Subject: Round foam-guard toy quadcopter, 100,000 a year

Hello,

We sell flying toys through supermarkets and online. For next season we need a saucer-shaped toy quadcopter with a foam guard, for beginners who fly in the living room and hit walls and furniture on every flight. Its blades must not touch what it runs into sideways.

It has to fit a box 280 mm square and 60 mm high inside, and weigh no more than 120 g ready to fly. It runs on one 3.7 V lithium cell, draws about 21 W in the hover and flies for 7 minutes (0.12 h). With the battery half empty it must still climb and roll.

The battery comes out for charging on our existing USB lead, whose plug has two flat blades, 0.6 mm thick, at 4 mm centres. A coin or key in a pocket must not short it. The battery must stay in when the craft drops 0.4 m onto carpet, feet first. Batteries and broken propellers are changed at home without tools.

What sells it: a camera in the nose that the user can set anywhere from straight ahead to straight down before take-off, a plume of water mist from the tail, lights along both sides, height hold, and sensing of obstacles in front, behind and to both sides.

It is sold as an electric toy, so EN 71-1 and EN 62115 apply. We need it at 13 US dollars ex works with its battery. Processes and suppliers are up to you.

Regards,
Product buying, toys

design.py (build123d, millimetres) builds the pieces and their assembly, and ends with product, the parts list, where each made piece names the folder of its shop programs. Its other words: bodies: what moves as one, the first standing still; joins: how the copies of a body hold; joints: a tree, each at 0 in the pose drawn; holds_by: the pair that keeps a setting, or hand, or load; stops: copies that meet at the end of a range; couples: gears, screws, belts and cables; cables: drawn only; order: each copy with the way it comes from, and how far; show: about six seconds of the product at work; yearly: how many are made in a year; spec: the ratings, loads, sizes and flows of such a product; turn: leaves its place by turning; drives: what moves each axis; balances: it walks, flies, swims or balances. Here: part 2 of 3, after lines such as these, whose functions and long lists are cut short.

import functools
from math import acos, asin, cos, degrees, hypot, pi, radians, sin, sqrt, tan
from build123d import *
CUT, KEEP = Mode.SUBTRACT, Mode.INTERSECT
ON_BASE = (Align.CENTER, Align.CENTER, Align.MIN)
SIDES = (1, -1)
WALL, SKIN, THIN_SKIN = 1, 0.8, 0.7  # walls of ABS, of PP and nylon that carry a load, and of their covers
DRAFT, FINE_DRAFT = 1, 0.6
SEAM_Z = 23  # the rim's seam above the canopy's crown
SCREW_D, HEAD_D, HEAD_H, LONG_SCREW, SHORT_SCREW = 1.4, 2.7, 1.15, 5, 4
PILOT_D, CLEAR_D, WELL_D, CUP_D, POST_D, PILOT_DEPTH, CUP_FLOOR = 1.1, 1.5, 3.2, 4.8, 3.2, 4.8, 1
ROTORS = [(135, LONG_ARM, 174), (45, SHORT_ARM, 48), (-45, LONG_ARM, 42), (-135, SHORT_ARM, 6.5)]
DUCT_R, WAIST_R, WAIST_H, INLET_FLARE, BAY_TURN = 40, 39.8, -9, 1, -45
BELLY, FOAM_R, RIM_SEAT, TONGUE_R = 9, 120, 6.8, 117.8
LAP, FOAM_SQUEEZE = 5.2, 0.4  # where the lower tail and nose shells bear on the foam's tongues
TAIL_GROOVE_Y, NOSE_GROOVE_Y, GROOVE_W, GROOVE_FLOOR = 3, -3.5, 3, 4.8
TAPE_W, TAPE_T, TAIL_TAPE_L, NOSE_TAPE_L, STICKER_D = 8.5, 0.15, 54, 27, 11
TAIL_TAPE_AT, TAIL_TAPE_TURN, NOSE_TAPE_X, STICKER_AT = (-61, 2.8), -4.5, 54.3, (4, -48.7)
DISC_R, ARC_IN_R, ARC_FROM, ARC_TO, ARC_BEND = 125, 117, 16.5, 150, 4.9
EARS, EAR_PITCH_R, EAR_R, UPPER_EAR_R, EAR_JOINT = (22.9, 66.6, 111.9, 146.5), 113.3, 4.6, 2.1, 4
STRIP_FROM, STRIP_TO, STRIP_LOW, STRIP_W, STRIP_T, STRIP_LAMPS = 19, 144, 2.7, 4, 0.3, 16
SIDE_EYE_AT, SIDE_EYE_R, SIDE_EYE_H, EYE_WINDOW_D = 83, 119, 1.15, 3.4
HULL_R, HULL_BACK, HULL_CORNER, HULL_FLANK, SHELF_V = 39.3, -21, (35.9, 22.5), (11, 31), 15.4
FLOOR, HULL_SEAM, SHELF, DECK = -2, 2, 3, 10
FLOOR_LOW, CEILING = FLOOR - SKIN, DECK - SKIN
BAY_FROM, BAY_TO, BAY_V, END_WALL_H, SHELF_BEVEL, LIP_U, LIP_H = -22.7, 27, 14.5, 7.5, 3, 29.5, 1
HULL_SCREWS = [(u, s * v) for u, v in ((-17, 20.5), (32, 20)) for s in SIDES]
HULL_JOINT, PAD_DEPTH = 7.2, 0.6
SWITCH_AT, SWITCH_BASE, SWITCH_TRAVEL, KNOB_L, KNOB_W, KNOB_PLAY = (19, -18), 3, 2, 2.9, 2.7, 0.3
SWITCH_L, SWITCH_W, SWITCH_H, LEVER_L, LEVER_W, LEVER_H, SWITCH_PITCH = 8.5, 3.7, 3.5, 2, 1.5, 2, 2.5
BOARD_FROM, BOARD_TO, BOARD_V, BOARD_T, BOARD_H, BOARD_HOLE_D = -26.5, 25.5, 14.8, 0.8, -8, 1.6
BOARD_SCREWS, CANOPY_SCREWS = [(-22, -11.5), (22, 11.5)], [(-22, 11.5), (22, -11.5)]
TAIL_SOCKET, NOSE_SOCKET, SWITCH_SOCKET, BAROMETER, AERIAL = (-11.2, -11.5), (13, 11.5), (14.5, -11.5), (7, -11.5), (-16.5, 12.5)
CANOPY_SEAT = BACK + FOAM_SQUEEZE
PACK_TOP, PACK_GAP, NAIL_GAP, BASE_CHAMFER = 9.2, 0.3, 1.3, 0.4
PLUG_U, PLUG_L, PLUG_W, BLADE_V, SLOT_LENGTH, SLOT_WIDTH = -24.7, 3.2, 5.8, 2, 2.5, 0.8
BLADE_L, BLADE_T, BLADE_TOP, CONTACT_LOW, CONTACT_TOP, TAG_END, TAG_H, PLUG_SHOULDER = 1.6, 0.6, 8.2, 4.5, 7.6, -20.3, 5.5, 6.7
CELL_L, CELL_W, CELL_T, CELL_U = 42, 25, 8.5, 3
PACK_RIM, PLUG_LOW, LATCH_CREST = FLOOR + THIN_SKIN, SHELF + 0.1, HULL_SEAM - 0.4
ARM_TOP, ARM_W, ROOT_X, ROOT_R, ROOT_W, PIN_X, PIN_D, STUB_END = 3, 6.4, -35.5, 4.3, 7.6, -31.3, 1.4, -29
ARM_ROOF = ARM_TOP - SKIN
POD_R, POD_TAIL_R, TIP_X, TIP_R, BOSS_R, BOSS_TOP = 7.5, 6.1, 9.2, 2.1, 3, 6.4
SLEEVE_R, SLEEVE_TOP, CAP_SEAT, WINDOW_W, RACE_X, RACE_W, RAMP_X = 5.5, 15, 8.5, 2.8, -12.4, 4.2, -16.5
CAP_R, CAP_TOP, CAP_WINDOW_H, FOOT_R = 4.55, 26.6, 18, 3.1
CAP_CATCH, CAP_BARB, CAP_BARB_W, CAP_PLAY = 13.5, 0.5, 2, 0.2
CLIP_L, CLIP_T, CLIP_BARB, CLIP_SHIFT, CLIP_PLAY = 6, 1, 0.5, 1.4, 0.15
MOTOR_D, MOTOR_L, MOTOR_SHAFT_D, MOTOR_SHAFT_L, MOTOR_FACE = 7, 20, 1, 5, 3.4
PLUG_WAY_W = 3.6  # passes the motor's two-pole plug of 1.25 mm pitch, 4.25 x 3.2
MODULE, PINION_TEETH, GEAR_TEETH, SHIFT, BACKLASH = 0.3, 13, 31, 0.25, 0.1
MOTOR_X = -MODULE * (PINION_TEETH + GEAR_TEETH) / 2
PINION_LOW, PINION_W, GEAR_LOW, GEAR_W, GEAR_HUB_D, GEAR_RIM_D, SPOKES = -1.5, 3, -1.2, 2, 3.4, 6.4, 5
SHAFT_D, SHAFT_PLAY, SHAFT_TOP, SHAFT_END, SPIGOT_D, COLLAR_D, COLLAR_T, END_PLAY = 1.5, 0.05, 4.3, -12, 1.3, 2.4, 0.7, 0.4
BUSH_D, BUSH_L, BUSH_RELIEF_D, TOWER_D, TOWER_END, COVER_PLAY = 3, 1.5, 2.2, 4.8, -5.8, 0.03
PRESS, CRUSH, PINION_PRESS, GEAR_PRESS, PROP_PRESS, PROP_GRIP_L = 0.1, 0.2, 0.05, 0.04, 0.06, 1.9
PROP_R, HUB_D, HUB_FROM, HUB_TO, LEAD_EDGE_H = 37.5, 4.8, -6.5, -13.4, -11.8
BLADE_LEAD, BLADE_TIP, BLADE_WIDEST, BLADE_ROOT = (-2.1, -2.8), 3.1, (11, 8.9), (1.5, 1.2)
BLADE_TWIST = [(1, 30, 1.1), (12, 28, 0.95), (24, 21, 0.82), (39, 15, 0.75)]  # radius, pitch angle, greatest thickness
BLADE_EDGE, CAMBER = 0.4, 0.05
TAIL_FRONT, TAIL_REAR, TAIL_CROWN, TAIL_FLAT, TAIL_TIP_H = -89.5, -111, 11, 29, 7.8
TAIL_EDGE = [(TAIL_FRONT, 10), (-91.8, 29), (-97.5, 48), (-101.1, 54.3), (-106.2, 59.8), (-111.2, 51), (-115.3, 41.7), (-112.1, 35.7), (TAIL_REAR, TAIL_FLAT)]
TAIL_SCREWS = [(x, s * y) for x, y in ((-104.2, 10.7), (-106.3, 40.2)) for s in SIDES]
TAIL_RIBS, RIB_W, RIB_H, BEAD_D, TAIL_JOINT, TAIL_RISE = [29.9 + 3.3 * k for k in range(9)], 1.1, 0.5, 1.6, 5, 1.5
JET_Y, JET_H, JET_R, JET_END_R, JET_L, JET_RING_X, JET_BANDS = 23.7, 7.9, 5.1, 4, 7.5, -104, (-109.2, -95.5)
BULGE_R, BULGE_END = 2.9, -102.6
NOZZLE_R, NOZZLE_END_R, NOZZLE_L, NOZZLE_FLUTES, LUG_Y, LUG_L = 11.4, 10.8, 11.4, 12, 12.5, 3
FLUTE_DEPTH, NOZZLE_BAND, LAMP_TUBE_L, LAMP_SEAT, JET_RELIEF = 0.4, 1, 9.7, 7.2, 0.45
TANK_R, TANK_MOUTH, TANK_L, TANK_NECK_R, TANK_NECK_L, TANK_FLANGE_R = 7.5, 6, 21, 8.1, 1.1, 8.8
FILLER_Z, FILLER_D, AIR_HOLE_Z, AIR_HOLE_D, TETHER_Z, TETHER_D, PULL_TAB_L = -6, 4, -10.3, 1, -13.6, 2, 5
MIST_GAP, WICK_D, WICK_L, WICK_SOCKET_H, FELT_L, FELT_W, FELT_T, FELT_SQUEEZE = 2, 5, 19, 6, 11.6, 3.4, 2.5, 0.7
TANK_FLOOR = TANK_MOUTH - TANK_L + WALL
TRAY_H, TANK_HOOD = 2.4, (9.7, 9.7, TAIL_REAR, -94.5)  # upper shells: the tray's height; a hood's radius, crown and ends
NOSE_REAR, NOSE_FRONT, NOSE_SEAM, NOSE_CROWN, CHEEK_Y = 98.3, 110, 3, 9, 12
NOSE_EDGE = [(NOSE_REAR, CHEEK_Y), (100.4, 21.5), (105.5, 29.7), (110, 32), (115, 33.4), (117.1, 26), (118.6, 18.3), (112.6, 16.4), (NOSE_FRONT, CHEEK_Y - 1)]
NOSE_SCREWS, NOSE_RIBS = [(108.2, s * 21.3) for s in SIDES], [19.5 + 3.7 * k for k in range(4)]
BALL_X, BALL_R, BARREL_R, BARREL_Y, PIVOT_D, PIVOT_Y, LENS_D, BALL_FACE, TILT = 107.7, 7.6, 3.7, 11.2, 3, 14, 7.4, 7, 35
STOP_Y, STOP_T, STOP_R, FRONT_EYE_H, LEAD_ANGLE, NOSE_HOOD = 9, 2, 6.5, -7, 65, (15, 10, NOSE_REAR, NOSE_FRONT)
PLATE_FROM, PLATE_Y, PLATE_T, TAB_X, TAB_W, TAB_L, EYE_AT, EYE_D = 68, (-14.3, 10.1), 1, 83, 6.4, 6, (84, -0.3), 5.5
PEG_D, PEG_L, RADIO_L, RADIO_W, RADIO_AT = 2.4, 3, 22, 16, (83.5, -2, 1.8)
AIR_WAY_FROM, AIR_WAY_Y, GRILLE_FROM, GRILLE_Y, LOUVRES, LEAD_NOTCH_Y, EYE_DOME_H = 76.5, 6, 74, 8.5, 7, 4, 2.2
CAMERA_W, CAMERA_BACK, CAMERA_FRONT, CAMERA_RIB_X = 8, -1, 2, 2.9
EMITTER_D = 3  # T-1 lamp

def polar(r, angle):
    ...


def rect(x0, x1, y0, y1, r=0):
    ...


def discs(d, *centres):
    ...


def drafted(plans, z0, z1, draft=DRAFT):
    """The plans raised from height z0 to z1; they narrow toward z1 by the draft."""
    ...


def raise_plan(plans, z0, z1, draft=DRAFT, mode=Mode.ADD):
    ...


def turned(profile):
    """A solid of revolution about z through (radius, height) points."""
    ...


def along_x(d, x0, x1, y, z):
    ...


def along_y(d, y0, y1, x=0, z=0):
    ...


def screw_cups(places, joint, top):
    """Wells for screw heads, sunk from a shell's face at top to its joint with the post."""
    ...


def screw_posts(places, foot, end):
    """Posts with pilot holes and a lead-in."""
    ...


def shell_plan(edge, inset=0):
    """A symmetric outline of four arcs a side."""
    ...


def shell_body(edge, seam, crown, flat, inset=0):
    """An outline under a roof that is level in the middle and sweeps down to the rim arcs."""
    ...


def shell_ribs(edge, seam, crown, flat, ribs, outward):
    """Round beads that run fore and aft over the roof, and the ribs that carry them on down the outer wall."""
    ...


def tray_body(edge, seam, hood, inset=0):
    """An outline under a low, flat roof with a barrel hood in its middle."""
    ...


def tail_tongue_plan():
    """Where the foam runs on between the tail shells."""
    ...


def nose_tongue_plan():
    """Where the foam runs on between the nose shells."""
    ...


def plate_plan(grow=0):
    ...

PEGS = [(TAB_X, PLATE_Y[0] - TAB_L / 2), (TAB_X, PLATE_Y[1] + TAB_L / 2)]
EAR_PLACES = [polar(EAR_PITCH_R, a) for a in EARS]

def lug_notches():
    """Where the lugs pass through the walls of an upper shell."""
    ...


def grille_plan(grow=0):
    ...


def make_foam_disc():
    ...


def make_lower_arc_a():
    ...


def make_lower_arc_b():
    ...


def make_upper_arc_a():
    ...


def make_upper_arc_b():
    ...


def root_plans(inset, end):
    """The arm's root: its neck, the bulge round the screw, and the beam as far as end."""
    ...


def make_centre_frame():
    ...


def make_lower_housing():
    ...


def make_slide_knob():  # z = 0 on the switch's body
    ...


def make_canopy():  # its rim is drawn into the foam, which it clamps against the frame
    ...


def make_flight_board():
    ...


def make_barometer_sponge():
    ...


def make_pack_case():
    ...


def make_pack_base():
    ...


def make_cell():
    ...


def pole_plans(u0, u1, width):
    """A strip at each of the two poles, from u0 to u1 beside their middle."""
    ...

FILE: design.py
def make_pack_plug():  # the live half: its contacts lie 1.4 inside slots that are 0.8 wide
    tail = BAY_FROM + PACK_GAP + 1.1
    with BuildPart() as plug:
        raise_plan(rect(PLUG_U - PLUG_L / 2, PLUG_U + PLUG_L / 2, -PLUG_W / 2, PLUG_W / 2), PLUG_LOW, PACK_TOP - 0.2, 0)
        raise_plan(rect(PLUG_U, tail, -PLUG_W / 2 + 0.35, PLUG_W / 2 - 0.35), PLUG_LOW, PLUG_SHOULDER - 0.05, 0)
        raise_plan(pole_plans(-SLOT_LENGTH / 2, SLOT_LENGTH / 2, SLOT_WIDTH), SHELF, PACK_TOP, 0, CUT)
        raise_plan(pole_plans(-SLOT_LENGTH / 2, SLOT_LENGTH / 2, SLOT_WIDTH + 0.3), CONTACT_LOW, CONTACT_TOP, 0, CUT)
        raise_plan(pole_plans(0, tail - PLUG_U, 0.4), TAG_H - 0.6, TAG_H + 0.6, 0, CUT)
        raise_plan(rect(PLUG_U - 1, PLUG_U + 1, -0.35, 0.35), PACK_TOP - 2, PACK_TOP, 0, CUT)  # key for the charger
    return plug.part


def make_pack_contact():  # two leaves that pinch the blade, drawn 0.1 into each of its faces, and a solder tag
    back = SLOT_LENGTH / 2
    with BuildPart() as contact:
        raise_plan(rect(-back + 0.2, back, -SLOT_WIDTH / 2, SLOT_WIDTH / 2), CONTACT_LOW, CONTACT_TOP, 0)
        raise_plan(rect(-back, back - 0.2, 0.1 - BLADE_T / 2, BLADE_T / 2 - 0.1), CONTACT_LOW, CONTACT_TOP, 0, CUT)
        raise_plan(rect(back, TAG_END - PLUG_U, -0.2, 0.2), TAG_H - 0.6, TAG_H + 0.6, 0)
    return contact.part


def make_plug_blade():  # stands in the battery socket, and is dead while the pack is out
    with BuildPart() as blade:
        raise_plan(rect(-BLADE_L / 2, BLADE_L / 2, -BLADE_T / 2, BLADE_T / 2), BOARD_H, BLADE_TOP, 0)
        chamfer(blade.edges().group_by(Axis.Z)[-1], 0.2)
        raise_plan(rect(-0.4, 0.4, -BLADE_T / 2, BLADE_T / 2), BOARD_H, BOARD_H - 2, 0)  # solder pin
    return blade.part


def make_battery_socket():
    with BuildPart() as socket:
        raise_plan(rect(PLUG_U - 1.9, PLUG_U + 1.9, -3.5, 3.5), BOARD_H, SHELF - 0.1, 0)
        raise_plan(pole_plans(-BLADE_L / 2, BLADE_L / 2, BLADE_T), BOARD_H, SHELF, 0, CUT)
    return socket.part


# Arm, pod and drive
def egg(r0, r1, apart=-MOTOR_X):
    """Two circles, r0 on the rotor's axis and r1 on the motor's, with their tangents."""
    lean = 90 + degrees(asin((r0 - r1) / apart))
    (x0, y0), (x1, y1) = polar(r0, lean), polar(r1, lean)
    with BuildSketch() as plan:
        with BuildLine():
            ThreePointArc((x0, -y0), (r0, 0), (x0, y0))
            ThreePointArc((x1 - apart, y1), (-apart - r1, 0), (x1 - apart, -y1))
            for s in SIDES:
                Line((x0, s * y0), (x1 - apart, s * y1))
        make_face()
    return plan.sketch


def ramp(inset):
    """The hump that leads the motor's wires from the sleeve into the beam."""
    r = RACE_X - RAMP_X - 0.6
    with BuildPart() as hump:
        raise_plan(rect(RAMP_X - 1, MOTOR_X - MOTOR_D / 2, inset - RACE_W / 2, RACE_W / 2 - inset), ARM_ROOF - inset / 2, SLEEVE_TOP)
        with BuildSketch(Plane.XZ):
            add(rect(RAMP_X + inset, 0, -10, ARM_TOP + r - inset, r - inset))
        extrude(amount=RACE_W, both=True, mode=KEEP)
    return hump.part


def around_motor(r0, r1, x=MOTOR_X):
    return [Pos(x, 0) * rect(r0, r1, -WINDOW_W / 2, WINDOW_W / 2).rotate(Axis.Z, 45 + 90 * k) for k in range(4)]


def race_plan(x=0):
    """The wires' way down the motor's inboard side."""
    return rect(RACE_X + 1 + x, MOTOR_X + x, 1 - RACE_W / 2, RACE_W / 2 - 1)


def seat_openings(grow=0):
    """The pinion's hole in the motor's seat, and the notch that joins it to the race: the motor's plug goes through both, and its leads slip aside into the race."""
    half = PLUG_WAY_W / 2 + grow
    return [discs(MODULE * (PINION_TEETH + 4) + 2 * grow, (MOTOR_X, 0)), rect(RACE_X + 2 * WALL - grow, MOTOR_X, -half, half)]


def catch_windows():
    """The windows in the sleeve's two side fingers, which the cap's barbs enter."""
    return [Solid.make_box(CAP_BARB_W + 0.4, 4 * SLEEVE_R, 1.8, Plane((MOTOR_X - CAP_BARB_W / 2 - 0.2, y, CAP_CATCH + CAP_PLAY - 1.8))) for y in (CAP_R - 0.4, 0.4 - CAP_R - 4 * SLEEVE_R)]


def make_arm():
    motor = (MOTOR_X, 0)
    with BuildPart() as arm:
        raise_plan([egg(POD_R, POD_TAIL_R), *root_plans(0, MOTOR_X)], FLOOR, ARM_TOP)
        raise_plan([discs(2 * TIP_R, (TIP_X, 0)), rect(POD_R - 0.7, TIP_X, -1.7, 1.7)], ARM_TOP - CUP_FLOOR, ARM_TOP, 0)
        # Motor sleeve, bush boss and wire race
        raise_plan(discs(2 * SLEEVE_R, motor), ARM_TOP, SLEEVE_TOP, FINE_DRAFT)
        raise_plan(egg(BOSS_R, SLEEVE_R - 0.8), ARM_TOP, BOSS_TOP, 5)
        raise_plan(rect(RACE_X, MOTOR_X, -RACE_W / 2, RACE_W / 2), ARM_TOP, SLEEVE_TOP, FINE_DRAFT)
        add(ramp(0))
        # Gear chamber and wire channel
        raise_plan([egg(POD_R - SKIN, POD_TAIL_R - SKIN), *root_plans(WALL, MOTOR_X)], FLOOR, ARM_ROOF, DRAFT, CUT)
        add(ramp(1), mode=CUT)
        raise_plan(discs(2 * HULL_R + 10) - discs(2 * HULL_R - 0.4), FLOOR, ARM_TOP, 0, CUT)
        # Seats of motor, cap and bush
        raise_plan(discs(MOTOR_D, motor), CAP_SEAT, MOTOR_FACE, 0, CUT)
        raise_plan(discs(1.2, *[(MOTOR_X + x, y) for x, y in (polar(MOTOR_D / 2 + 0.6 - CRUSH / 2, a) for a in (0, 100, -100))]), MOTOR_FACE, CAP_SEAT, 0)  # crush ribs, tight by twice the moulding's tolerance
        raise_plan(discs(MOTOR_D + 0.7, motor), CAP_SEAT, CAP_SEAT - 0.5, 35, CUT)
        raise_plan(discs(2 * CAP_R + 0.1, motor), SLEEVE_TOP, CAP_SEAT, FINE_DRAFT, CUT)
        raise_plan(seat_openings(), ARM_ROOF, MOTOR_FACE, 0, CUT)
        raise_plan(around_motor(2, CAP_R - 0.3), SLEEVE_TOP, BOSS_TOP - 1.5, FINE_DRAFT, CUT)
        raise_plan(around_motor(2, SLEEVE_R + 0.3), SLEEVE_TOP, CAP_SEAT, DRAFT, CUT)
        add(catch_windows(), mode=CUT)
        raise_plan(race_plan(), SLEEVE_TOP, MOTOR_FACE, FINE_DRAFT, CUT)
        raise_plan(discs(BUSH_D - PRESS), ARM_ROOF, ARM_ROOF + BUSH_L, 0, CUT)
        raise_plan(discs(BUSH_D + 0.4), ARM_ROOF, ARM_ROOF + 0.3, 40, CUT)
        raise_plan(discs(BUSH_RELIEF_D), ARM_ROOF, BOSS_TOP - WALL, 0, CUT)
        # Root screw in its well, locating pin, tip screw
        raise_plan(discs(CUP_D - 0.2, (ROOT_X, 0)), ARM_ROOF, ARM_ROOF - CUP_FLOOR, DRAFT)
        raise_plan(discs(WELL_D, (ROOT_X, 0)), ARM_TOP, ARM_ROOF, DRAFT, CUT)
        raise_plan(discs(CLEAR_D, (ROOT_X, 0), (PIN_X, 0), (TIP_X, 0)), ARM_ROOF - CUP_FLOOR, ARM_TOP, 0, CUT)
    return arm.part


CLIP_LEAN = degrees(asin((POD_R - POD_TAIL_R) / -MOTOR_X))
CLIP_PLACES = [Pos(MOTOR_X, 0) * Rot(0, 0, 90 + CLIP_LEAN) * Pos(POD_TAIL_R, -CLIP_SHIFT), Pos(MOTOR_X, 0) * Rot(0, 0, -90 - CLIP_LEAN) * Pos(POD_TAIL_R, CLIP_SHIFT)]


def clip_windows():
    return [place * rect(-SKIN, 0.05, 1 - CLIP_L / 2, CLIP_L / 2 - 1) for place in CLIP_PLACES]


def make_pod_cover():
    catch, lip = ARM_TOP + CLIP_PLAY, POD_R - SKIN - COVER_PLAY
    with BuildPart() as clip:  # hooks over the pod's side
        raise_plan(rect(-1.5, CLIP_T, -CLIP_L / 2, CLIP_L / 2), FLOOR_LOW, FLOOR, 0)
        raise_plan(rect(0.05, CLIP_T, -CLIP_L / 2, CLIP_L / 2), FLOOR, catch + 1.2, FINE_DRAFT)
        with BuildSketch(Plane.XZ):
            Polygon((0.5, catch), (0.5, catch + 1.2), (0.1, catch + 1.2), (-CLIP_BARB, catch + 0.3), (-CLIP_BARB, catch), align=None)
        extrude(amount=CLIP_L / 2 - 1.05, both=True)
    with BuildPart() as cover:
        raise_plan([egg(POD_R, POD_TAIL_R), rect(STUB_END + 0.3, MOTOR_X, -ARM_W / 2, ARM_W / 2), discs(2 * TIP_R, (TIP_X, 0)), rect(POD_R - 1, TIP_X, -1.7, 1.7)], FLOOR_LOW, FLOOR, 0)
        add([clip.part.moved(place) for place in CLIP_PLACES])
        raise_plan(clip_windows(), FLOOR_LOW, FLOOR, 0, CUT)
        raise_plan(discs(POST_D, (TIP_X, 0)), FLOOR, ARM_TOP - CUP_FLOOR, FINE_DRAFT)
        raise_plan(discs(PILOT_D, (TIP_X, 0)), FLOOR_LOW, ARM_ROOF, 0, CUT)
        # Lip that pilots it in the pod, rib along the tongue, bearing tower
        raise_plan((discs(2 * lip) - discs(2 * (lip - SKIN))) & rect(-2.5, POD_R, -POD_R, POD_R), FLOOR, FLOOR + 0.8, 0)
        raise_plan(rect(STUB_END + 1.2, RAMP_X - 2, -SKIN / 2, SKIN / 2), FLOOR, FLOOR + 1)
        raise_plan(discs(TOWER_D), FLOOR_LOW, TOWER_END)
        raise_plan(discs(BUSH_D - PRESS), FLOOR, FLOOR - BUSH_L, 0, CUT)
        raise_plan(discs(BUSH_D + 0.4), FLOOR, FLOOR - 0.3, 40, CUT)
        raise_plan(discs(BUSH_RELIEF_D), FLOOR, TOWER_END, 0, CUT)
    return cover.part


def cap_bore():
    """The room for the motor and its wires; two ribs back the motor's rear."""
    roof = CAP_TOP - SKIN
    with BuildPart() as bore:
        raise_plan([discs(MOTOR_D + 0.5), race_plan(-MOTOR_X)], CAP_SEAT, roof, FINE_DRAFT)
        raise_plan([rect(-SKIN / 2, SKIN / 2, s * (FOOT_R - 0.6), s * CAP_R) for s in SIDES], roof, MOTOR_FACE + MOTOR_L + CAP_PLAY, DRAFT, CUT)
        with Locations((0, 0, roof)):
            Sphere(FOOT_R - 0.6, arc_size1=0, align=ON_BASE)
    return bore.part


def make_motor_cap():  # about the motor's axis
    with BuildPart() as cap:
        add(turned([(0, CAP_SEAT), (CAP_R - 0.25, CAP_SEAT), (CAP_R - 0.07, CAP_SEAT + 0.3), (CAP_R, SLEEVE_TOP), (0, SLEEVE_TOP)]))
        raise_plan([discs(2 * CAP_R), rect(RACE_X - MOTOR_X + 0.1, 0, 0.1 - RACE_W / 2, RACE_W / 2 - 0.1, 0.8)], SLEEVE_TOP, CAP_TOP, FINE_DRAFT)
        with Locations((0, 0, CAP_TOP - 0.3)):
            Sphere(FOOT_R, arc_size1=0, align=ON_BASE)  # the foot
        with BuildSketch(Plane.YZ):  # barbs
            half = [(CAP_R - 0.2, CAP_CATCH - 1.4), (CAP_R + CAP_BARB, CAP_CATCH - 0.3), (CAP_R + CAP_BARB, CAP_CATCH)]
            Polygon(*half, *[(-y, z) for y, z in half[::-1]], align=None)
        extrude(amount=CAP_BARB_W / 2, both=True)
        add(cap_bore(), mode=CUT)
        raise_plan(around_motor(FOOT_R + 0.1, SLEEVE_R, 0), CAP_TOP, CAP_WINDOW_H, DRAFT, CUT)
    return cap.part


def gear_plan(teeth, shift, thinned):
    """Involute teeth, 20 degrees; one tooth points along +x."""
    pitch = MODULE * teeth / 2
    base, root, tip = pitch * cos(radians(20)), pitch - MODULE * (1.25 - shift), pitch + MODULE * (1 + shift)
    involute = lambda r: tan(acos(base / r)) - acos(base / r)
    half = lambda r: degrees((MODULE * (pi / 2 + 2 * shift * tan(radians(20))) - thinned) / (2 * pitch) + involute(pitch) - involute(max(r, base)))
    low = max(base, root)
    flank = [low, (2 * low + tip) / 3, tip]
    with BuildSketch() as plan:
        with BuildLine():
            for k in range(teeth):
                a, b = 360 * k / teeth, 360 * (k + 1) / teeth
                for s in SIDES:
                    ThreePointArc(*[polar(r, a + s * half(r)) for r in flank])
                    if root < low:
                        Line(polar(root, a + s * half(low)), polar(low, a + s * half(low)))
                Line(polar(tip, a - half(tip)), polar(tip, a + half(tip)))
                Line(polar(root, a + half(low)), polar(root, b - half(low)))
        make_face()
    return plan.sketch


def make_pinion():
    with BuildPart() as pinion:
        extrude(gear_plan(PINION_TEETH, SHIFT, BACKLASH / 4), amount=PINION_W, dir=(0, 0, 1))
        raise_plan(discs(2.8), PINION_W, PINION_W + 1)
        raise_plan(discs(MOTOR_SHAFT_D - PINION_PRESS), 0, PINION_W + 1, 0, CUT)
        raise_plan(discs(MOTOR_SHAFT_D + 0.3), PINION_W + 1, PINION_W + 0.7, 35, CUT)
    return pinion.part


COLLAR_LOW = ARM_ROOF - END_PLAY / 2 - COLLAR_T
GEAR_BORE = SHAFT_D - SHAFT_PLAY - GEAR_PRESS


def make_rotor_gear():
    with BuildPart() as gear:
        with BuildSketch(Plane.XY.offset(GEAR_LOW)):
            add(gear_plan(GEAR_TEETH, -SHIFT, 3 * BACKLASH / 4))
            Circle(GEAR_RIM_D / 2, mode=CUT)
        extrude(amount=GEAR_W, dir=(0, 0, 1))
        raise_plan([rect(1, GEAR_RIM_D / 2 + 0.2, -0.5, 0.5).rotate(Axis.Z, 360 * k / SPOKES) for k in range(SPOKES)], GEAR_LOW + 0.4, GEAR_LOW + GEAR_W - 0.4, 0)
        raise_plan(discs(GEAR_HUB_D), GEAR_LOW - 0.3, COLLAR_LOW, 0)
        raise_plan(discs(BUSH_D - 0.3), FLOOR + END_PLAY / 2, GEAR_LOW, 0)  # thrust face
        raise_plan(discs(GEAR_BORE), FLOOR, COLLAR_LOW, 0, CUT)
        raise_plan(discs(SHAFT_D + 0.3), COLLAR_LOW, COLLAR_LOW - 0.3, 35, CUT)
    return gear.part


JOURNAL_R = (SHAFT_D - SHAFT_PLAY) / 2
SHAFT_PROFILE = [(0, SHAFT_END), (0.45, SHAFT_END), (SPIGOT_D / 2, SHAFT_END + 0.4), (SPIGOT_D / 2, HUB_FROM), (JOURNAL_R, HUB_FROM + 0.2), (JOURNAL_R, COLLAR_LOW), (COLLAR_D / 2, COLLAR_LOW),
                 (COLLAR_D / 2, COLLAR_LOW + COLLAR_T), (JOURNAL_R, COLLAR_LOW + COLLAR_T), (JOURNAL_R, SHAFT_TOP - 0.3), (0.5, SHAFT_TOP), (0, SHAFT_TOP)]


def make_rotor_shaft():  # knurled under the gear and on the propeller's spigot, which is thinner so that its knurl passes gear and bush
    with BuildPart() as shaft:
        with BuildSketch(Plane.XZ):
            Polygon(*SHAFT_PROFILE, align=None)
        revolve()
    return shaft.part


def blade_plan(grow=0):
    with BuildSketch() as plan:
        Polygon((BLADE_ROOT[0], BLADE_LEAD[0]), (PROP_R + 2, BLADE_LEAD[1]), (PROP_R + 2, BLADE_TIP - 0.45), BLADE_WIDEST, BLADE_ROOT, align=None)
        Circle(PROP_R, mode=KEEP)
        fillet(plan.vertices().filter_by(lambda p: p.X > PROP_R - 2 and abs(p.Y) > 1), 1.7)
        fillet(plan.vertices().sort_by(Axis.Y)[-1], 4.5)
        if grow:
            offset(amount=grow)
    return plan.sketch


def blade_line(r, angle, thick, side=0, reach=0, down=0):
    """The camber line across the blade at radius r, carried on by reach; with a side, the face or the back, which swell from thin edges."""
    tip = PROP_R + 2
    lead = BLADE_LEAD[0] + (BLADE_LEAD[1] - BLADE_LEAD[0]) * (r - BLADE_ROOT[0]) / (tip - BLADE_ROOT[0]) - 0.1
    trail = BLADE_WIDEST[1] + (BLADE_TIP - 0.45 - BLADE_WIDEST[1]) * (r - BLADE_WIDEST[0]) / (tip - BLADE_WIDEST[0]) + 0.1
    half, stations, points = (trail - lead) / 2, [k / 4 for k in range(-4, 5)], []
    for station in stations:
        y = station * (half + reach)
        middle = LEAD_EDGE_H + (half + y) * tan(radians(angle)) - 2 * half * CAMBER * (1 - (y / half) ** 2)
        swell = side * (thick - (thick - BLADE_EDGE) * station ** 4) / 2
        points.append((lead + half + y, middle + swell - down))
    return Edge.make_spline(points, parameters=stations)


def blade_sheet(down=0):
    """The twisted, cambered aerofoil that a blade is cut from; with down, all that lies under its middle."""
    with BuildPart() as sheet:
        for r, angle, thick in BLADE_TWIST:
            face, back = [blade_line(r, angle, thick, reach=1.5, down=h) for h in (0, down)] if down else [blade_line(r, angle, thick, s) for s in SIDES]
            with BuildSketch(Plane.YZ.offset(r)):
                with BuildLine():
                    add([face, back])
                    Line(face @ 0, back @ 0)
                    Line(face @ 1, back @ 1)
                make_face()
        loft()
    return sheet.part


@functools.cache
def make_propeller_b():  # turns clockwise, seen from the belly
    with BuildPart() as blade:
        add(blade_sheet())
        raise_plan(blade_plan(), HUB_TO - 5, 0, 0, KEEP)
    with BuildPart() as propeller:
        raise_plan(discs(HUB_D), LEAD_EDGE_H, HUB_FROM)
        raise_plan(discs(HUB_D), LEAD_EDGE_H, HUB_TO)
        fillet(propeller.edges().group_by(Axis.Z)[0], 1)
        with PolarLocations(0, 3):
            add(blade.part)
        # The bore guides the spigot and grips only its end, so that a pinch of about 22 N takes it off
        raise_plan(discs(SPIGOT_D + 0.05), HUB_FROM, SHAFT_END + PROP_GRIP_L, 0, CUT)
        raise_plan(discs(SPIGOT_D - PROP_PRESS), HUB_FROM, SHAFT_END, 0, CUT)
        raise_plan(discs(SPIGOT_D + 0.4), HUB_FROM, HUB_FROM - 0.4, 35, CUT)
    return propeller.part


def make_propeller_a():
    with BuildPart() as propeller:
        add(mirror(make_propeller_b(), Plane.XZ, mode=Mode.PRIVATE))
    return propeller.part


# Tail
def tank_seat():
    """The holes in the tail's rear wall for the tank's neck and the nozzle's pins."""
    return [along_x(d, TAIL_REAR - 1, TAIL_REAR + 1.7, y, 0) for d, y in ((2 * TANK_NECK_R + 0.2, 0), (2.2, LUG_Y), (2.2, -LUG_Y))]


def bulge(r, low):
    """The tube over the mist unit's wires."""
    with BuildPart() as tube:
        with BuildSketch(Plane.XY.offset(TAIL_CROWN)):
            add(rect(TAIL_REAR - 6, BULGE_END + r, -r, r, r - 0.01))
            split(bisect_by=Plane.XZ)
        revolve(axis=Axis((0, 0, TAIL_CROWN), (1, 0, 0)))
        split(bisect_by=Plane.XY.offset(TAIL_CROWN))
        raise_plan(rect(TAIL_REAR - 6, BULGE_END + r, -r, r, r - 0.01), low, TAIL_CROWN, 0)
    return tube.part


def side_jet():
    """A dummy nozzle about z, with a fluted cone."""
    with BuildPart() as jet:
        add(turned([(0, -0.6), (JET_R, -0.6), (JET_R - 0.05, 3.5), (JET_R - 0.4, 3.6), (JET_R - 0.5, 5.2), (JET_END_R, JET_L), (JET_END_R - SKIN, JET_L), (JET_END_R - SKIN - 0.1, 0.2), (0, 0.2)]))
        raise_plan([rect(JET_END_R - 0.05, JET_R + 1, -0.35, 0.35).rotate(Axis.Z, 30 * k) for k in range(12)], 5.4, JET_L, 0, CUT)
    return jet.part

def jet_hollows(grow=0):
    return [along_x(2 * (JET_R - SKIN + grow), TAIL_REAR + 1.1, -93, s * JET_Y, JET_H) for s in SIDES]


def tail_notch():
    return rect(TAIL_FRONT - 2, TAIL_FRONT + 1, TAIL_GROOVE_Y - GROOVE_W / 2 - 0.3, TAIL_GROOVE_Y + GROOVE_W / 2 + 0.3)


def make_lower_tail_shell():
    jets = [s * JET_Y for s in SIDES]
    with BuildPart() as ridges:  # the jets' casings, with bands, a ring and three pips
        add([along_x(2 * JET_R, TAIL_REAR - 1, TAIL_FRONT, y, JET_H) for y in jets])
        add([along_x(2 * (JET_R + JET_RELIEF - 0.05), x, x + 0.9, y, JET_H) for y in jets for x in JET_BANDS])
        marks = [discs(6.8, (JET_RING_X, y)) - discs(5.4, (JET_RING_X, y)) for y in jets] + [rect(-93.8, -92.2, y + dy - 0.4, y + dy + 0.4) for y in jets for dy in (-2, 0, 2)]
        add(Part(drafted(marks, TAIL_CROWN - 1, TAIL_CROWN + 4, 0)) & Part([along_x(2 * (JET_R + JET_RELIEF), TAIL_REAR, TAIL_FRONT, y, JET_H) for y in jets]))
        add(bulge(BULGE_R, TAIL_CROWN - 0.5))
        raise_plan(rect(TAIL_REAR - 6, BULGE_END + 3.8, -3.8, 3.8, 3.7), TAIL_CROWN - 0.5, TAIL_CROWN + 0.4, 0)
        raise_plan(shell_plan(TAIL_EDGE, 0.25), TAIL_CROWN - 0.4, TAIL_CROWN + 5, DRAFT, KEEP)
    with BuildPart() as shell:
        add(shell_body(TAIL_EDGE, 0, TAIL_CROWN, TAIL_FLAT))
        add(shell_ribs(TAIL_EDGE, 0, TAIL_CROWN, TAIL_FLAT, TAIL_RIBS, -1))
        add(shell_body(TAIL_EDGE, 0, TAIL_CROWN, TAIL_FLAT, THIN_SKIN), mode=CUT)
        raise_plan(tail_tongue_plan(), 0, LAP, 0, CUT)  # its lap on the foam
        add(tank_seat(), mode=CUT)
        add(ridges.part)
        add(jet_hollows(), mode=CUT)
        add(bulge(BULGE_R - SKIN, TANK_R - 1), mode=CUT)
        add([side_jet().moved(Pos(TAIL_REAR, y, JET_H) * Rot(0, -90, 0)) for y in jets])
        screw_cups(TAIL_SCREWS[:2], TAIL_JOINT + TAIL_RISE, TAIL_CROWN)
        screw_cups(TAIL_SCREWS[2:], TAIL_JOINT, TAIL_CROWN - 0.5)
        raise_plan(tail_notch(), LAP, BELLY - 0.4, DRAFT, CUT)
    return shell.part


def make_upper_tail_shell():
    filler, air_hole, tether = (TAIL_REAR - z for z in (FILLER_Z, AIR_HOLE_Z, TETHER_Z))
    with BuildPart() as shell:
        add(tray_body(TAIL_EDGE, 0, TANK_HOOD))
        add(tray_body(TAIL_EDGE, 0, TANK_HOOD, THIN_SKIN), mode=CUT)
        add(tank_seat() + lug_notches(), mode=CUT)
        screw_posts(TAIL_SCREWS[:2], TRAY_H - 0.3, -TAIL_JOINT - TAIL_RISE)
        screw_posts(TAIL_SCREWS[2:], TRAY_H - 0.3, -TAIL_JOINT)
        raise_plan([discs(FILLER_D + 2.4, (filler, 0)), rect(filler, air_hole + 1, -1.2, 1.2, 1), discs(TETHER_D, (tether, 0))], TANK_R, TANK_HOOD[1], 0, CUT)
    return shell.part


def make_mist_nozzle():  # z points aft from the tail's wall, x to the belly
    seat, lamp, deep, tube = TANK_MOUTH + MIST_GAP, (TAIL_CROWN, 0), NOZZLE_L - WALL, BULGE_R + 0.15
    with BuildPart() as hollow:  # between the tank's seat and the fluted skin
        add(turned([(TANK_R + WALL, 0), (NOZZLE_R - 1.25, 0), (NOZZLE_END_R - 1.15, deep), (TANK_R + WALL + 0.12, deep)]))
        raise_plan(rect(0, 2 * NOZZLE_R, -2.3, 2.3), deep, 0, DRAFT, CUT)
        raise_plan(rect(0, 2 * NOZZLE_R, -tube - WALL, tube + WALL), deep, LAMP_TUBE_L - WALL, DRAFT, CUT)
    with BuildPart() as nozzle:
        add(turned([(0, 0.05), (NOZZLE_R, 0.05), (NOZZLE_END_R, NOZZLE_L), (0, NOZZLE_L)]))
        flute = Solid.make_cylinder(4, NOZZLE_L + 2, Plane((NOZZLE_R + 4 - FLUTE_DEPTH, 0, -1), z_dir=(NOZZLE_END_R - NOZZLE_R, 0, NOZZLE_L)))
        add([flute.rotate(Axis.Z, 360 * k / NOZZLE_FLUTES) for k in range(1, NOZZLE_FLUTES)], mode=CUT)
        raise_plan([discs(2 * NOZZLE_R + 0.2), discs(2 * tube + 0.6, lamp)], 0.05, NOZZLE_BAND, 0)  # plain band, and the collar of the lamp's tube
        raise_plan([rect(-2.5, 2.5, s * (NOZZLE_R - 1.5), s * (LUG_Y + 2.5), 1.2) for s in SIDES], 0.05, LUG_L, 0)
        raise_plan(discs(2, (0, LUG_Y), (0, -LUG_Y)), 0.05, -1.5, DRAFT)  # pins that clock it
        add(hollow.part, mode=CUT)
        raise_plan(discs(2 * tube, lamp), 0.05, LAMP_TUBE_L)
        raise_plan(rect(0, 2 * NOZZLE_R, -tube, tube), NOZZLE_L, LAMP_TUBE_L, DRAFT, CUT)  # notch in which the lamp shows
        # Seat of the tank and mist disc, outlet, lamp's bore and wire slot
        add(turned([(0, 0), (TANK_R + 0.25, 0), (TANK_R + 0.1, 0.5), (TANK_R + 0.02, TANK_MOUTH), (TANK_R - 0.1, seat), (0, seat)]), mode=CUT)
        add(turned([(0, seat - 1), (3, seat - 1), (3, seat + WALL), (TANK_R - 0.3, seat + 1.4), (TANK_R, NOZZLE_L), (0, NOZZLE_L)]), mode=CUT)
        raise_plan([discs(EMITTER_D + 1, lamp), rect(TANK_R - 1, TAIL_CROWN, -1.1, 1.1)], 0, LAMP_SEAT, FINE_DRAFT, CUT)
        raise_plan(discs(EMITTER_D + 0.12, lamp), LAMP_TUBE_L, LAMP_SEAT - 0.1, FINE_DRAFT, CUT)
    return nozzle.part


def tank_holes(outside):
    """The filler, and beside it the hole that lets air out as the tank is filled and in as it empties."""
    return [along_x(d, -outside, 1.6 - TANK_R, 0, z) for d, z in ((FILLER_D, FILLER_Z), (AIR_HOLE_D, AIR_HOLE_Z))]


def make_water_tank():  # in the nozzle's frame; its neck butts on the nozzle, and so sets the seal's squeeze
    floor, inner, flange = TANK_FLOOR, TANK_R - WALL, -TANK_NECK_L - WALL
    with BuildPart() as socket:  # holds the wick, and in its slot the felt
        raise_plan(discs(WICK_D + 1.9), floor, floor + WICK_SOCKET_H, FINE_DRAFT)
        raise_plan([discs(WICK_D - 0.3), rect(-WICK_D, WICK_D, -FELT_W / 2, FELT_W / 2)], floor + WICK_SOCKET_H, floor, FINE_DRAFT, CUT)
    with BuildPart() as tank:
        add(turned([(0, floor - WALL), (TANK_R - 0.25, floor - WALL), (TANK_R - 0.05, flange), (TANK_FLANGE_R - 0.05, flange), (TANK_FLANGE_R, -TANK_NECK_L), (TANK_NECK_R, -TANK_NECK_L), (TANK_NECK_R - 0.05, 0.05),
                    (TANK_R + 0.07, 0.05), (TANK_R - 0.02, TANK_MOUTH - 0.3), (TANK_R - 0.2, TANK_MOUTH), (inner, TANK_MOUTH), (inner - 0.26, floor), (0, floor)]))
        add(socket.part)
        add(tank_holes(TANK_R + 1), mode=CUT)
    return tank.part


def make_wick_felt():  # leads the water from the tank's bottom to the wick, and springs the wick against the disc
    with BuildPart() as felt:
        raise_plan(rect(-FELT_L / 2, FELT_L / 2, -FELT_W / 2, FELT_W / 2, 0.8), 0, FELT_T, 0)
    return felt.part


def make_filler_plug():  # z from the tank's axis; its stem is squeezed by an eighth
    r, head, anchor, peg = FILLER_D / 2, TANK_HOOD[1], FILLER_Z - TETHER_Z, TETHER_D / 2
    with BuildPart() as plug:
        with BuildSketch(Plane.XZ):
            Polygon((0, TANK_R - 2.2), (r - 0.2, TANK_R - 2.2), (r + 0.3, TANK_R - 1.4), (r + 0.3, TANK_R), (r + 1, TANK_R), (r + 1, head), (r + 2, head), (r + 2, head + 1), (0, head + 1), align=None)
        revolve()
        raise_plan(rect(-2, 2, 0, r + 2 + PULL_TAB_L, 1.5), head, head + 1, 0)  # pull tab, clear of the hood's flank
        raise_plan([rect(0, anchor, -1, 1), discs(TETHER_D + 2, (anchor, 0))], head, head + 0.8, 0)  # tether, buttoned into the hood
        add(turned([(0, head - 2), (peg - 0.3, head - 2), (peg + 0.25, head - 1.1), (peg + 0.25, head - 0.85), (peg, head - 0.8), (peg, head), (0, head)]).moved(Pos(anchor, 0)))
    return plug.part


def make_mist_seal():
    with BuildPart() as seal:
        add(turned([(5, -0.2), (TANK_R - 0.1, -0.2), (TANK_R - 0.1, MIST_GAP + 0.2), (5, MIST_GAP + 0.2), (5, 1.3), (6.9, 1.3), (6.9, 0.7), (5, 0.7)]))
    return seal.part


def make_mist_disc():
    with BuildPart() as disc:
        raise_plan(discs(13.8), 0.7, 1.3, 0)
    return disc.part


def make_wick():  # drawn into the felt and the disc that it presses on
    with BuildPart() as wick:
        Cylinder(WICK_D / 2, WICK_L, align=ON_BASE)
    return wick.part


# Nose
def pivot_seat(seam):
    return along_y(PIVOT_D + 0.2, -PIVOT_Y - 0.3, PIVOT_Y + 0.3, BALL_X, seam)


def recess_floor():
    """The floor of the camera's recess, behind the ball."""
    return rect(NOSE_REAR + 0.5, BALL_X - BARREL_R - 0.8, -CHEEK_Y - 0.5, CHEEK_Y + 0.5) - discs(2 * BALL_R + 0.6, (BALL_X, 0))


def cheek_plans():
    """The two walls that carry the camera's pivots."""
    return [rect(NOSE_REAR + 0.6, NOSE_FRONT - 0.4, s * (CHEEK_Y - 0.1), s * (CHEEK_Y + 1.3)) for s in SIDES]


def make_lower_nose_shell():
    with BuildPart() as shell:
        add(shell_body(NOSE_EDGE, NOSE_SEAM, NOSE_CROWN, CHEEK_Y + 4))
        add(shell_ribs(NOSE_EDGE, NOSE_SEAM, NOSE_CROWN, CHEEK_Y + 4, NOSE_RIBS, 1))
        add(shell_body(NOSE_EDGE, NOSE_SEAM, NOSE_CROWN, CHEEK_Y + 4, SKIN), mode=CUT)
        raise_plan(cheek_plans(), NOSE_CROWN - 0.5, NOSE_SEAM, FINE_DRAFT)
        add(pivot_seat(NOSE_SEAM), mode=CUT)
        raise_plan(rect(NOSE_REAR + SKIN, DISC_R, -CHEEK_Y - 0.05, CHEEK_Y + 0.05), NOSE_CROWN, NOSE_SEAM, FINE_DRAFT, CUT)  # recess of the camera
        raise_plan(recess_floor(), NOSE_SEAM + STOP_T / 2, NOSE_SEAM + STOP_T / 2 + 1.2, 0)  # also the stop at straight ahead
        raise_plan(nose_tongue_plan(), NOSE_SEAM, LAP, 0, CUT)  # its lap on the foam
        screw_cups(NOSE_SCREWS, TAIL_JOINT, NOSE_CROWN - 0.1)
    return shell.part


def upper_nose_notches():
    """Notches for the foam's tongue, the arcs' lugs, the barrels, the ball, the front emitter, and the leads and cooling air."""
    x0, x1, r = NOSE_FRONT - 1.1, NOSE_FRONT + 2, EMITTER_D / 2 + 0.03
    return [*drafted(nose_tongue_plan(), -NOSE_SEAM, 0, 0), *drafted(rect(x0, DISC_R, -CHEEK_Y - 0.05, CHEEK_Y + 0.05), -NOSE_SEAM, BARREL_R - NOSE_SEAM, FINE_DRAFT),
            along_x(2 * BALL_R + 0.4, x0, x1, 0, -NOSE_SEAM), *drafted(rect(x0, x1, -r, r), 4, -FRONT_EYE_H, 0), along_x(2 * r, x0, x1, 0, -FRONT_EYE_H),
            *drafted(rect(NOSE_REAR - 1, NOSE_REAR + 2, -LEAD_NOTCH_Y, LEAD_NOTCH_Y), -NOSE_SEAM, TRAY_H), *lug_notches()]


def make_upper_nose_shell():
    seam, crown = -NOSE_SEAM, NOSE_HOOD[1]
    with BuildPart() as hollow:
        add(tray_body(NOSE_EDGE, seam, NOSE_HOOD, THIN_SKIN))
        raise_plan(cheek_plans(), 4, seam, FINE_DRAFT, CUT)
        raise_plan([rect(BALL_X + STOP_T / 2 - 0.06, NOSE_FRONT, s * (STOP_Y - 1), s * CHEEK_Y) for s in SIDES], crown, BARREL_R + seam + 0.4, FINE_DRAFT, CUT)  # stop at straight down
    with BuildSketch() as grille:  # lies over the radio board's air way
        add(grille_plan().mirror(Plane.XZ))
        with Locations(((AIR_WAY_FROM + NOSE_REAR - 1) / 2, -RADIO_AT[1])):
            with GridLocations(3, 0, LOUVRES, 1):
                SlotOverall(2 * AIR_WAY_Y, 1.8, rotation=90, mode=CUT)
    with BuildPart() as shell:
        add(tray_body(NOSE_EDGE, seam, NOSE_HOOD))
        raise_plan(grille.sketch, TRAY_H, TRAY_H + SKIN, 0)
        add(hollow.part, mode=CUT)
        for notch in (pivot_seat(seam), *upper_nose_notches()):
            add(notch, mode=CUT)
        screw_posts(NOSE_SCREWS, TRAY_H - 0.3, -TAIL_JOINT)
    return shell.part


DOWELS = [(0, s * (BARREL_Y - 1.6)) for s in SIDES]


def ball_half(pocket):
    """Half of the camera ball with its barrels and pivots; z is the line of sight. Two ribs, notched as deep as pocket, clock and seat the camera's square body."""
    side = CAMERA_W / 2 + 0.05
    with BuildPart() as ribs:
        raise_plan([rect(s * CAMERA_RIB_X - 0.55, s * CAMERA_RIB_X + 0.55, -BALL_R, BALL_R) for s in SIDES], BALL_R, 0, FINE_DRAFT)
        Sphere(BALL_R - WALL / 2, rotation=(0, 90, 0), mode=KEEP)
        raise_plan(rect(-BALL_R, BALL_R, -side, side), 0, pocket, 0, CUT)
        raise_plan(rect(-BALL_R, BALL_R, -side + 1, side - 1), 0, BALL_R, DRAFT, CUT)
    with BuildPart() as half:
        Sphere(BALL_R, rotation=(0, 90, 0))
        add([along_y(2 * BARREL_R, -BARREL_Y, BARREL_Y), along_y(PIVOT_D, -PIVOT_Y, PIVOT_Y)])
        chamfer(half.edges().filter_by(GeomType.CIRCLE).filter_by(lambda e: abs(e.center().Y) > PIVOT_Y - 0.1), 0.3)
        Sphere(BALL_R - WALL, rotation=(0, 90, 0), mode=CUT)
        add(along_y(2 * (BARREL_R - WALL), 3 - BARREL_Y, BARREL_Y - 3), mode=CUT)
        split(bisect_by=Plane.XY)
        add(ribs.part)
    return half.part


def make_lens_housing_front():
    with BuildPart() as half:
        add(ball_half(CAMERA_FRONT))
        raise_plan(discs(LENS_D + 2.2), BALL_FACE - 2.4, BALL_FACE, 3)  # hood
        raise_plan(discs(4 * BALL_R), BALL_FACE, BALL_R + 1, 0, CUT)
        raise_plan(discs(LENS_D + 0.06), 0, BALL_R, 0, CUT)
        raise_plan(discs(LENS_D + 0.8), BALL_FACE, BALL_FACE - 0.4, 45, CUT)
        raise_plan(discs(1.3, *DOWELS), 0, 1.8, 0, CUT)
    return half.part


def make_lens_housing_back():
    with BuildPart() as half:
        add(ball_half(0.05 - CAMERA_BACK))
        raise_plan(discs(1.2, *DOWELS), 0, -1.4, DRAFT)
        raise_plan([rect(-STOP_T / 2, STOP_T / 2, s * (STOP_Y - 0.8), s * (STOP_Y + 0.8)) for s in SIDES], BARREL_R - 0.5, STOP_R, 0)  # stop tabs
        raise_plan(rect(-BALL_R * sin(radians(100 - LEAD_ANGLE)), BALL_R - 0.4, -0.8, 0.8), 2.2, BALL_R + 1, 0, CUT)  # slot in which the lead stays still as the ball turns
    return half.part


def make_camera():
    with BuildPart() as camera:
        raise_plan(rect(-CAMERA_W / 2, CAMERA_W / 2, -CAMERA_W / 2, CAMERA_W / 2, 0.5), CAMERA_BACK, CAMERA_FRONT, 0)
        raise_plan(discs(LENS_D), CAMERA_FRONT, BALL_FACE - 0.7, 0)
        raise_plan(discs(LENS_D - 2), BALL_FACE - 0.7, BALL_FACE - 1.5, 50, CUT)
        raise_plan(discs(2.2), BALL_FACE - 1.5, BALL_FACE - 1.2, 40)
    return camera.part


def make_nose_plate():
    with BuildPart() as plate:
        raise_plan(plate_plan(), BELLY - PLATE_T, BELLY, 0)
        raise_plan(discs(PEG_D, *PEGS), BELLY - PLATE_T, BELLY - PLATE_T - PEG_L)
        raise_plan(discs(EYE_D, EYE_AT), BELLY - PLATE_T, BELLY, 0, CUT)
    return plate.part


def make_infrared_receiver():  # its dome stands out of the plate to take in echoes from the sides
    with BuildPart() as receiver:
        raise_plan(rect(-3.3, 3.3, -3.3, 3.3), -2.5, 0, 0)
        raise_plan(discs(EYE_D - 0.1), 0, PLATE_T + EYE_DOME_H, 0)
        fillet(receiver.edges().group_by(Axis.Z)[-1], EYE_DOME_H)
    return receiver.part


def make_camera_radio():  # its shield hangs in the air way
    with BuildPart() as radio:
        raise_plan(rect(-RADIO_L / 2, RADIO_L / 2, -RADIO_W / 2, RADIO_W / 2, 1), 0, 0.8, 0)
        raise_plan(rect(-6, 5, -5.5, 5.5), 0, -1.8, 0)
    return radio.part


# Film and paper
def make_tail_tape():
    with BuildPart() as tape:
        raise_plan(rect(-TAIL_TAPE_L / 2, TAIL_TAPE_L / 2, -TAPE_W / 2, TAPE_W / 2, 0.5), 0, TAPE_T, 0)
    return tape.part


def make_nose_tape():
    with BuildPart() as tape:
        raise_plan(rect(-NOSE_TAPE_L / 2, NOSE_TAPE_L / 2, -TAPE_W / 2, TAPE_W / 2, 0.5), 0, TAPE_T, 0)
    return tape.part


def make_sticker():
    with BuildPart() as sticker:
        Cylinder(STICKER_D / 2, TAPE_T, align=ON_BASE)
    return sticker.part


# Standard parts
def make_screw(length):
    with BuildPart() as screw:
        add(turned([(0, -length), (0.15, -length), (SCREW_D / 2, 1.1 - length), (SCREW_D / 2, 0), (HEAD_D / 2, 0), (HEAD_D / 2, 0.65), (0.95, HEAD_H), (0, HEAD_H)]))
        raise_plan([rect(-0.75, 0.75, -0.17, 0.17), rect(-0.17, 0.17, -0.75, 0.75)], HEAD_H, 0.5, 0, CUT)
    return screw.part


def make_motor_can():  # front face on z = 0, shaft toward +z
    with BuildPart() as can:
        raise_plan(discs(MOTOR_D), -MOTOR_L, 0, 0)
        fillet(can.edges().group_by(Axis.Z)[-1], 0.4)
        raise_plan(discs(2.5), 0, 0.5, 0)
        raise_plan(discs(MOTOR_D - 1), -MOTOR_L, 0.4 - MOTOR_L, 0, CUT)
        raise_plan(discs(MOTOR_SHAFT_D + 0.06), 2 - MOTOR_L, 0.5, 0, CUT)
    return can.part


def make_motor_shaft():
    with BuildPart() as shaft:
        raise_plan(discs(MOTOR_SHAFT_D), 3 - MOTOR_L, MOTOR_SHAFT_L, 0)
        chamfer(shaft.edges().group_by(Axis.Z)[-1], 0.1)
    return shaft.part


def make_bush():
    with BuildPart() as bush:
        Cylinder(BUSH_D / 2, BUSH_L, align=ON_BASE)
        Hole(SHAFT_D / 2)
        chamfer(bush.edges().filter_by(GeomType.CIRCLE), 0.1)
    return bush.part


def make_switch_body():
    with BuildPart() as body:
        raise_plan(rect(-SWITCH_L / 2, SWITCH_L / 2, -SWITCH_W / 2, SWITCH_W / 2), 0, SWITCH_H, 0)
        raise_plan(rect(-LEVER_L / 2 - SWITCH_TRAVEL / 2, LEVER_L / 2 + SWITCH_TRAVEL / 2, -LEVER_W / 2 - 0.1, LEVER_W / 2 + 0.1), SWITCH_H - 1, SWITCH_H, 0, CUT)
        raise_plan([rect(k * SWITCH_PITCH - 0.3, k * SWITCH_PITCH + 0.3, -0.2, 0.2) for k in (-1, 0, 1)], -2, 0, 0)
    return body.part


def make_switch_lever():
    with BuildPart() as lever:
        raise_plan(rect(-LEVER_L / 2, LEVER_L / 2, -LEVER_W / 2, LEVER_W / 2), -0.95, LEVER_H, 0)
    return lever.part


def make_infrared_emitter():  # flange on z = 0, legs cropped
    with BuildPart() as lamp:
        raise_plan(discs(EMITTER_D), 0, 5.15, 0)
        fillet(lamp.edges().group_by(Axis.Z)[-1], 1.4)
        raise_plan(discs(EMITTER_D + 0.8), 0, 1, 0)
        raise_plan([rect(-0.25, 0.25, s * 1, s * 1.5) for s in SIDES], -1, 0, 0)
    return lamp.part


def make_light_strip():  # about the middle of its own arc
    span, r = STRIP_TO - STRIP_FROM, FOAM_R + 0.15
    with BuildPart() as strip:
        with BuildSketch(Plane.XZ.rotated((0, 0, -span / 2))):
            add(rect(r, r + STRIP_T, STRIP_LOW, STRIP_LOW + STRIP_W))
        revolve(revolution_arc=span)
        with Locations((0, 0, STRIP_LOW + STRIP_W / 2)):
            with PolarLocations(r + 0.6, STRIP_LAMPS, 2 - span / 2, span - 4, endpoint=True):
                Box(0.9, 2, 2)
    return strip.part


def make_o_ring():
    with BuildPart() as ring:
        Torus(PIVOT_D / 2 + 0.5, 0.5)
    return ring.part


# Where the groups lie
DISC = Pos(0, 0, SEAM_Z)
OVER = Rot(180, 0, 0)
BAY = DISC * Rot(0, 0, BAY_TURN)
PODS = [DISC * Rot(0, 0, a) * Pos(r, 0) for a, r, _ in ROTORS]
PROPS = [DISC * Pos(*polar(r, a)) * Rot(0, 0, blade) for a, r, blade in ROTORS]
MOTORS = [pod * Pos(MOTOR_X, 0, MOTOR_FACE) * OVER for pod in PODS]
MIST = DISC * Pos(TAIL_REAR, 0, 0) * Rot(0, -90, 0)
BALL = DISC * Pos(BALL_X, 0, NOSE_SEAM) * Rot(0, TILT, 0)
KNOB = BAY * Pos(SWITCH_AT[0] - SWITCH_TRAVEL / 2, SWITCH_AT[1], SWITCH_BASE + SWITCH_H)
SIDE_EYES = [DISC * Rot(0, 0, s * SIDE_EYE_AT) * Pos(SIDE_EYE_R, 0, SIDE_EYE_H) * Rot(0, 90, 90) for s in SIDES]
FRONT_EYE = DISC * Pos(NOSE_FRONT - 1.95, 0, FRONT_EYE_H) * Rot(0, 90, 0)
REAR_EYE = MIST * Pos(TAIL_CROWN, 0, LAMP_SEAT - 1)

if __name__ == "__main__":
    screw, short_screw, emitter, bush, o_ring, blade = make_screw(LONG_SCREW), make_screw(SHORT_SCREW), make_infrared_emitter(), make_bush(), make_o_ring(), make_plug_blade()
    arm, cover, cap, can, spindle = make_arm(), make_pod_cover(), make_motor_cap(), make_motor_can(), make_motor_shaft()
    pinion, gear, shaft, strip = make_pinion(), make_rotor_gear(), make_rotor_shaft(), make_light_strip()
    propeller_a, propeller_b, contact = make_propeller_a(), make_propeller_b(), make_pack_contact()
    assembly = Compound(children=[
        DISC * make_foam_disc(),  # Foam disc-1
        DISC * make_lower_arc_a(),  # Lower arc A-1
        DISC * make_lower_arc_b(),  # Lower arc B-1
        DISC * OVER * make_upper_arc_a(),  # Upper arc A-1
        DISC * OVER * make_upper_arc_b(),  # Upper arc B-1
        *[DISC * Pos(x, s * y, EAR_JOINT + CUP_FLOOR) * screw for s in SIDES for x, y in EAR_PLACES],  # Rim screw
        *[DISC * Rot(0, 0, s * (STRIP_FROM + STRIP_TO) / 2) * strip for s in SIDES],  # Light strip
        *[place * emitter for place in (*SIDE_EYES, FRONT_EYE, REAR_EYE)],  # Infrared emitter
        BAY * make_centre_frame(),  # Centre frame-1
        BAY * make_lower_housing(),  # Lower housing-1
        BAY * Pos(0, 0, CANOPY_SEAT) * OVER * make_canopy(),  # Canopy-1
        *[BAY * Pos(u, v, HULL_JOINT + CUP_FLOOR) * screw for u, v in HULL_SCREWS],  # Hull screw
        *[BAY * Pos(u, v, BOARD_H - BOARD_T - CUP_FLOOR) * OVER * screw for u, v in CANOPY_SCREWS],  # Canopy screw
        BAY * Pos(0, 0, BOARD_H) * OVER * make_flight_board(),  # Flight board-1
        *[BAY * Pos(u, v, BOARD_H - BOARD_T) * OVER * short_screw for u, v in BOARD_SCREWS],  # Board screw
        BAY * Pos(*BAROMETER, BOARD_H - BOARD_T) * OVER * make_barometer_sponge(),  # Barometer sponge-1
        BAY * make_battery_socket(),  # Battery socket-1
        *[BAY * Pos(PLUG_U, s * BLADE_V) * blade for s in SIDES],  # Plug blade
        BAY * Pos(*SWITCH_AT, SWITCH_BASE) * make_switch_body(),  # Slide switch-1
        KNOB * make_switch_lever(),  # Switch lever-1
        KNOB * make_slide_knob(),  # Slide knob-1
        BAY * make_pack_case(),  # Pack case-1
        BAY * make_pack_base(),  # Pack base-1
        BAY * Pos(CELL_U, 0, PACK_RIM) * make_cell(),  # Cell-1
        BAY * make_pack_plug(),  # Pack plug-1
        *[BAY * Pos(PLUG_U, s * BLADE_V) * contact for s in SIDES],  # Pack contact
        *[pod * arm for pod in PODS],  # Arm
        *[pod * cover for pod in PODS],  # Pod cover
        *[pod * Pos(MOTOR_X, 0) * cap for pod in PODS],  # Motor cap
        *[pod * Pos(ROOT_X, 0, ARM_ROOF) * screw for pod in PODS],  # Root screw
        *[pod * Pos(TIP_X, 0, ARM_TOP) * screw for pod in PODS],  # Pod screw
        *[pod * Pos(0, 0, ARM_ROOF) * bush for pod in PODS],  # Arm bush
        *[pod * Pos(0, 0, FLOOR - BUSH_L) * bush for pod in PODS],  # Tower bush
        *[motor * can for motor in MOTORS],  # Motor
        *[motor * spindle for motor in MOTORS],  # Motor shaft
        *[pod * Pos(MOTOR_X, 0, PINION_LOW) * pinion for pod in PODS],  # Pinion
        *[pod * gear for pod in PODS],  # Rotor gear
        *[pod * shaft for pod in PODS],  # Rotor shaft
        *[place * propeller_a for place in PROPS[0::2]],  # Propeller A
        *[place * propeller_b for place in PROPS[1::2]],  # Propeller B
        DISC * make_lower_tail_shell(),  # Lower tail shell-1
        DISC * OVER * make_upper_tail_shell(),  # Upper tail shell-1
        *[DISC * Pos(x, y, TAIL_JOINT + CUP_FLOOR + rise) * screw for (x, y), rise in zip(TAIL_SCREWS, (TAIL_RISE, TAIL_RISE, 0, 0))],  # Tail screw
        MIST * make_mist_nozzle(),  # Mist nozzle-1
        MIST * make_water_tank(),  # Water tank-1
        MIST * Pos(0, 0, TANK_MOUTH) * make_mist_seal(),  # Mist seal-1
        MIST * Pos(0, 0, TANK_MOUTH) * make_mist_disc(),  # Mist disc-1
        MIST * Pos(0, 0, TANK_FLOOR) * make_wick_felt(),  # Wick felt-1
        MIST * Pos(0, 0, TANK_FLOOR + FELT_T - FELT_SQUEEZE) * make_wick(),  # Wick-1
        DISC * Pos(TAIL_REAR - FILLER_Z, 0) * OVER * make_filler_plug(),  # Filler plug-1
        DISC * make_lower_nose_shell(),  # Lower nose shell-1
        DISC * OVER * make_upper_nose_shell(),  # Upper nose shell-1
        *[DISC * Pos(x, y, TAIL_JOINT + CUP_FLOOR) * screw for x, y in NOSE_SCREWS],  # Nose screw
        BALL * make_lens_housing_front(),  # Lens housing front-1
        BALL * Rot(0, 180, 0) * make_lens_housing_back(),  # Lens housing back-1
        BALL * make_camera(),  # Camera-1
        *[BALL * Pos(0, s * (BARREL_Y + CHEEK_Y) / 2) * Rot(90, 0, 0) * o_ring for s in SIDES],  # Friction ring
        DISC * make_nose_plate(),  # Nose plate-1
        DISC * Pos(*EYE_AT, BELLY - PLATE_T) * make_infrared_receiver(),  # Infrared receiver-1
        DISC * Pos(*RADIO_AT) * make_camera_radio(),  # Camera radio-1
        DISC * Pos(*TAIL_TAPE_AT, BELLY) * Rot(0, 0, TAIL_TAPE_TURN) * make_tail_tape(),  # Tail tape-1
        DISC * Pos(NOSE_TAPE_X, NOSE_GROOVE_Y, BELLY) * make_nose_tape(),  # Nose tape-1
        DISC * Pos(*STICKER_AT, BELLY) * make_sticker(),  # Sticker-1
    ])

SHELL, SMOKE, TURQUOISE = "#1d1e23 plastic", "#6f6d69 plastic", "#12cfdc plastic"
MOTOR = "coreless motor 7 x 20, shaft 1, 3.7 V, 48000 rpm, in CW and CCW pairs"
SWITCH = "miniature slide switch with solder lugs, 0.5 A, 2 mm travel"
PLUG = "battery receptacle, 2 recessed spring contacts at 4 mm, 10 A"
HEADER = "battery header, 2 blades at 4 mm, 10 A, board mounting"
BUSH = "sintered bronze bush 1.5 x 3 x 1.5"
ATOMISER = "piezo mesh atomiser 13.8 mm with silicone ring, 110 kHz, 1 W"
GEAR_RATIO = GEAR_TEETH / PINION_TEETH
NUMBERS = (1, 2, 3, 4)


def made(name, material="ABS", finish=SHELL):
    return {name: {"folder": name.lower().replace(" ", "_"), "material": material, "finish": finish}}


def bought(name, what, finish, grams=None, **more):
    return {name: {"bought": what, "finish": finish, **({"grams": grams} if grams else {}), **more}}


def at(place, *point):
    return [round(v, 2) for v in (place * Pos(*point)).position]


def way(place, *direction):
    return [round(v, 4) for v in (place * Pos(*direction)).position - place.position]


def copies(name, count):
    return [f"{name}-{k + 1}" for k in range(count)]


def put(names, direction, travel):
    return {"put": [names] if isinstance(names, str) else names, "from": list(direction), "travel": travel}


UP, DOWN, AFT, AHEAD = (0, 0, 1), (0, 0, -1), (-1, 0, 0), (1, 0, 0)
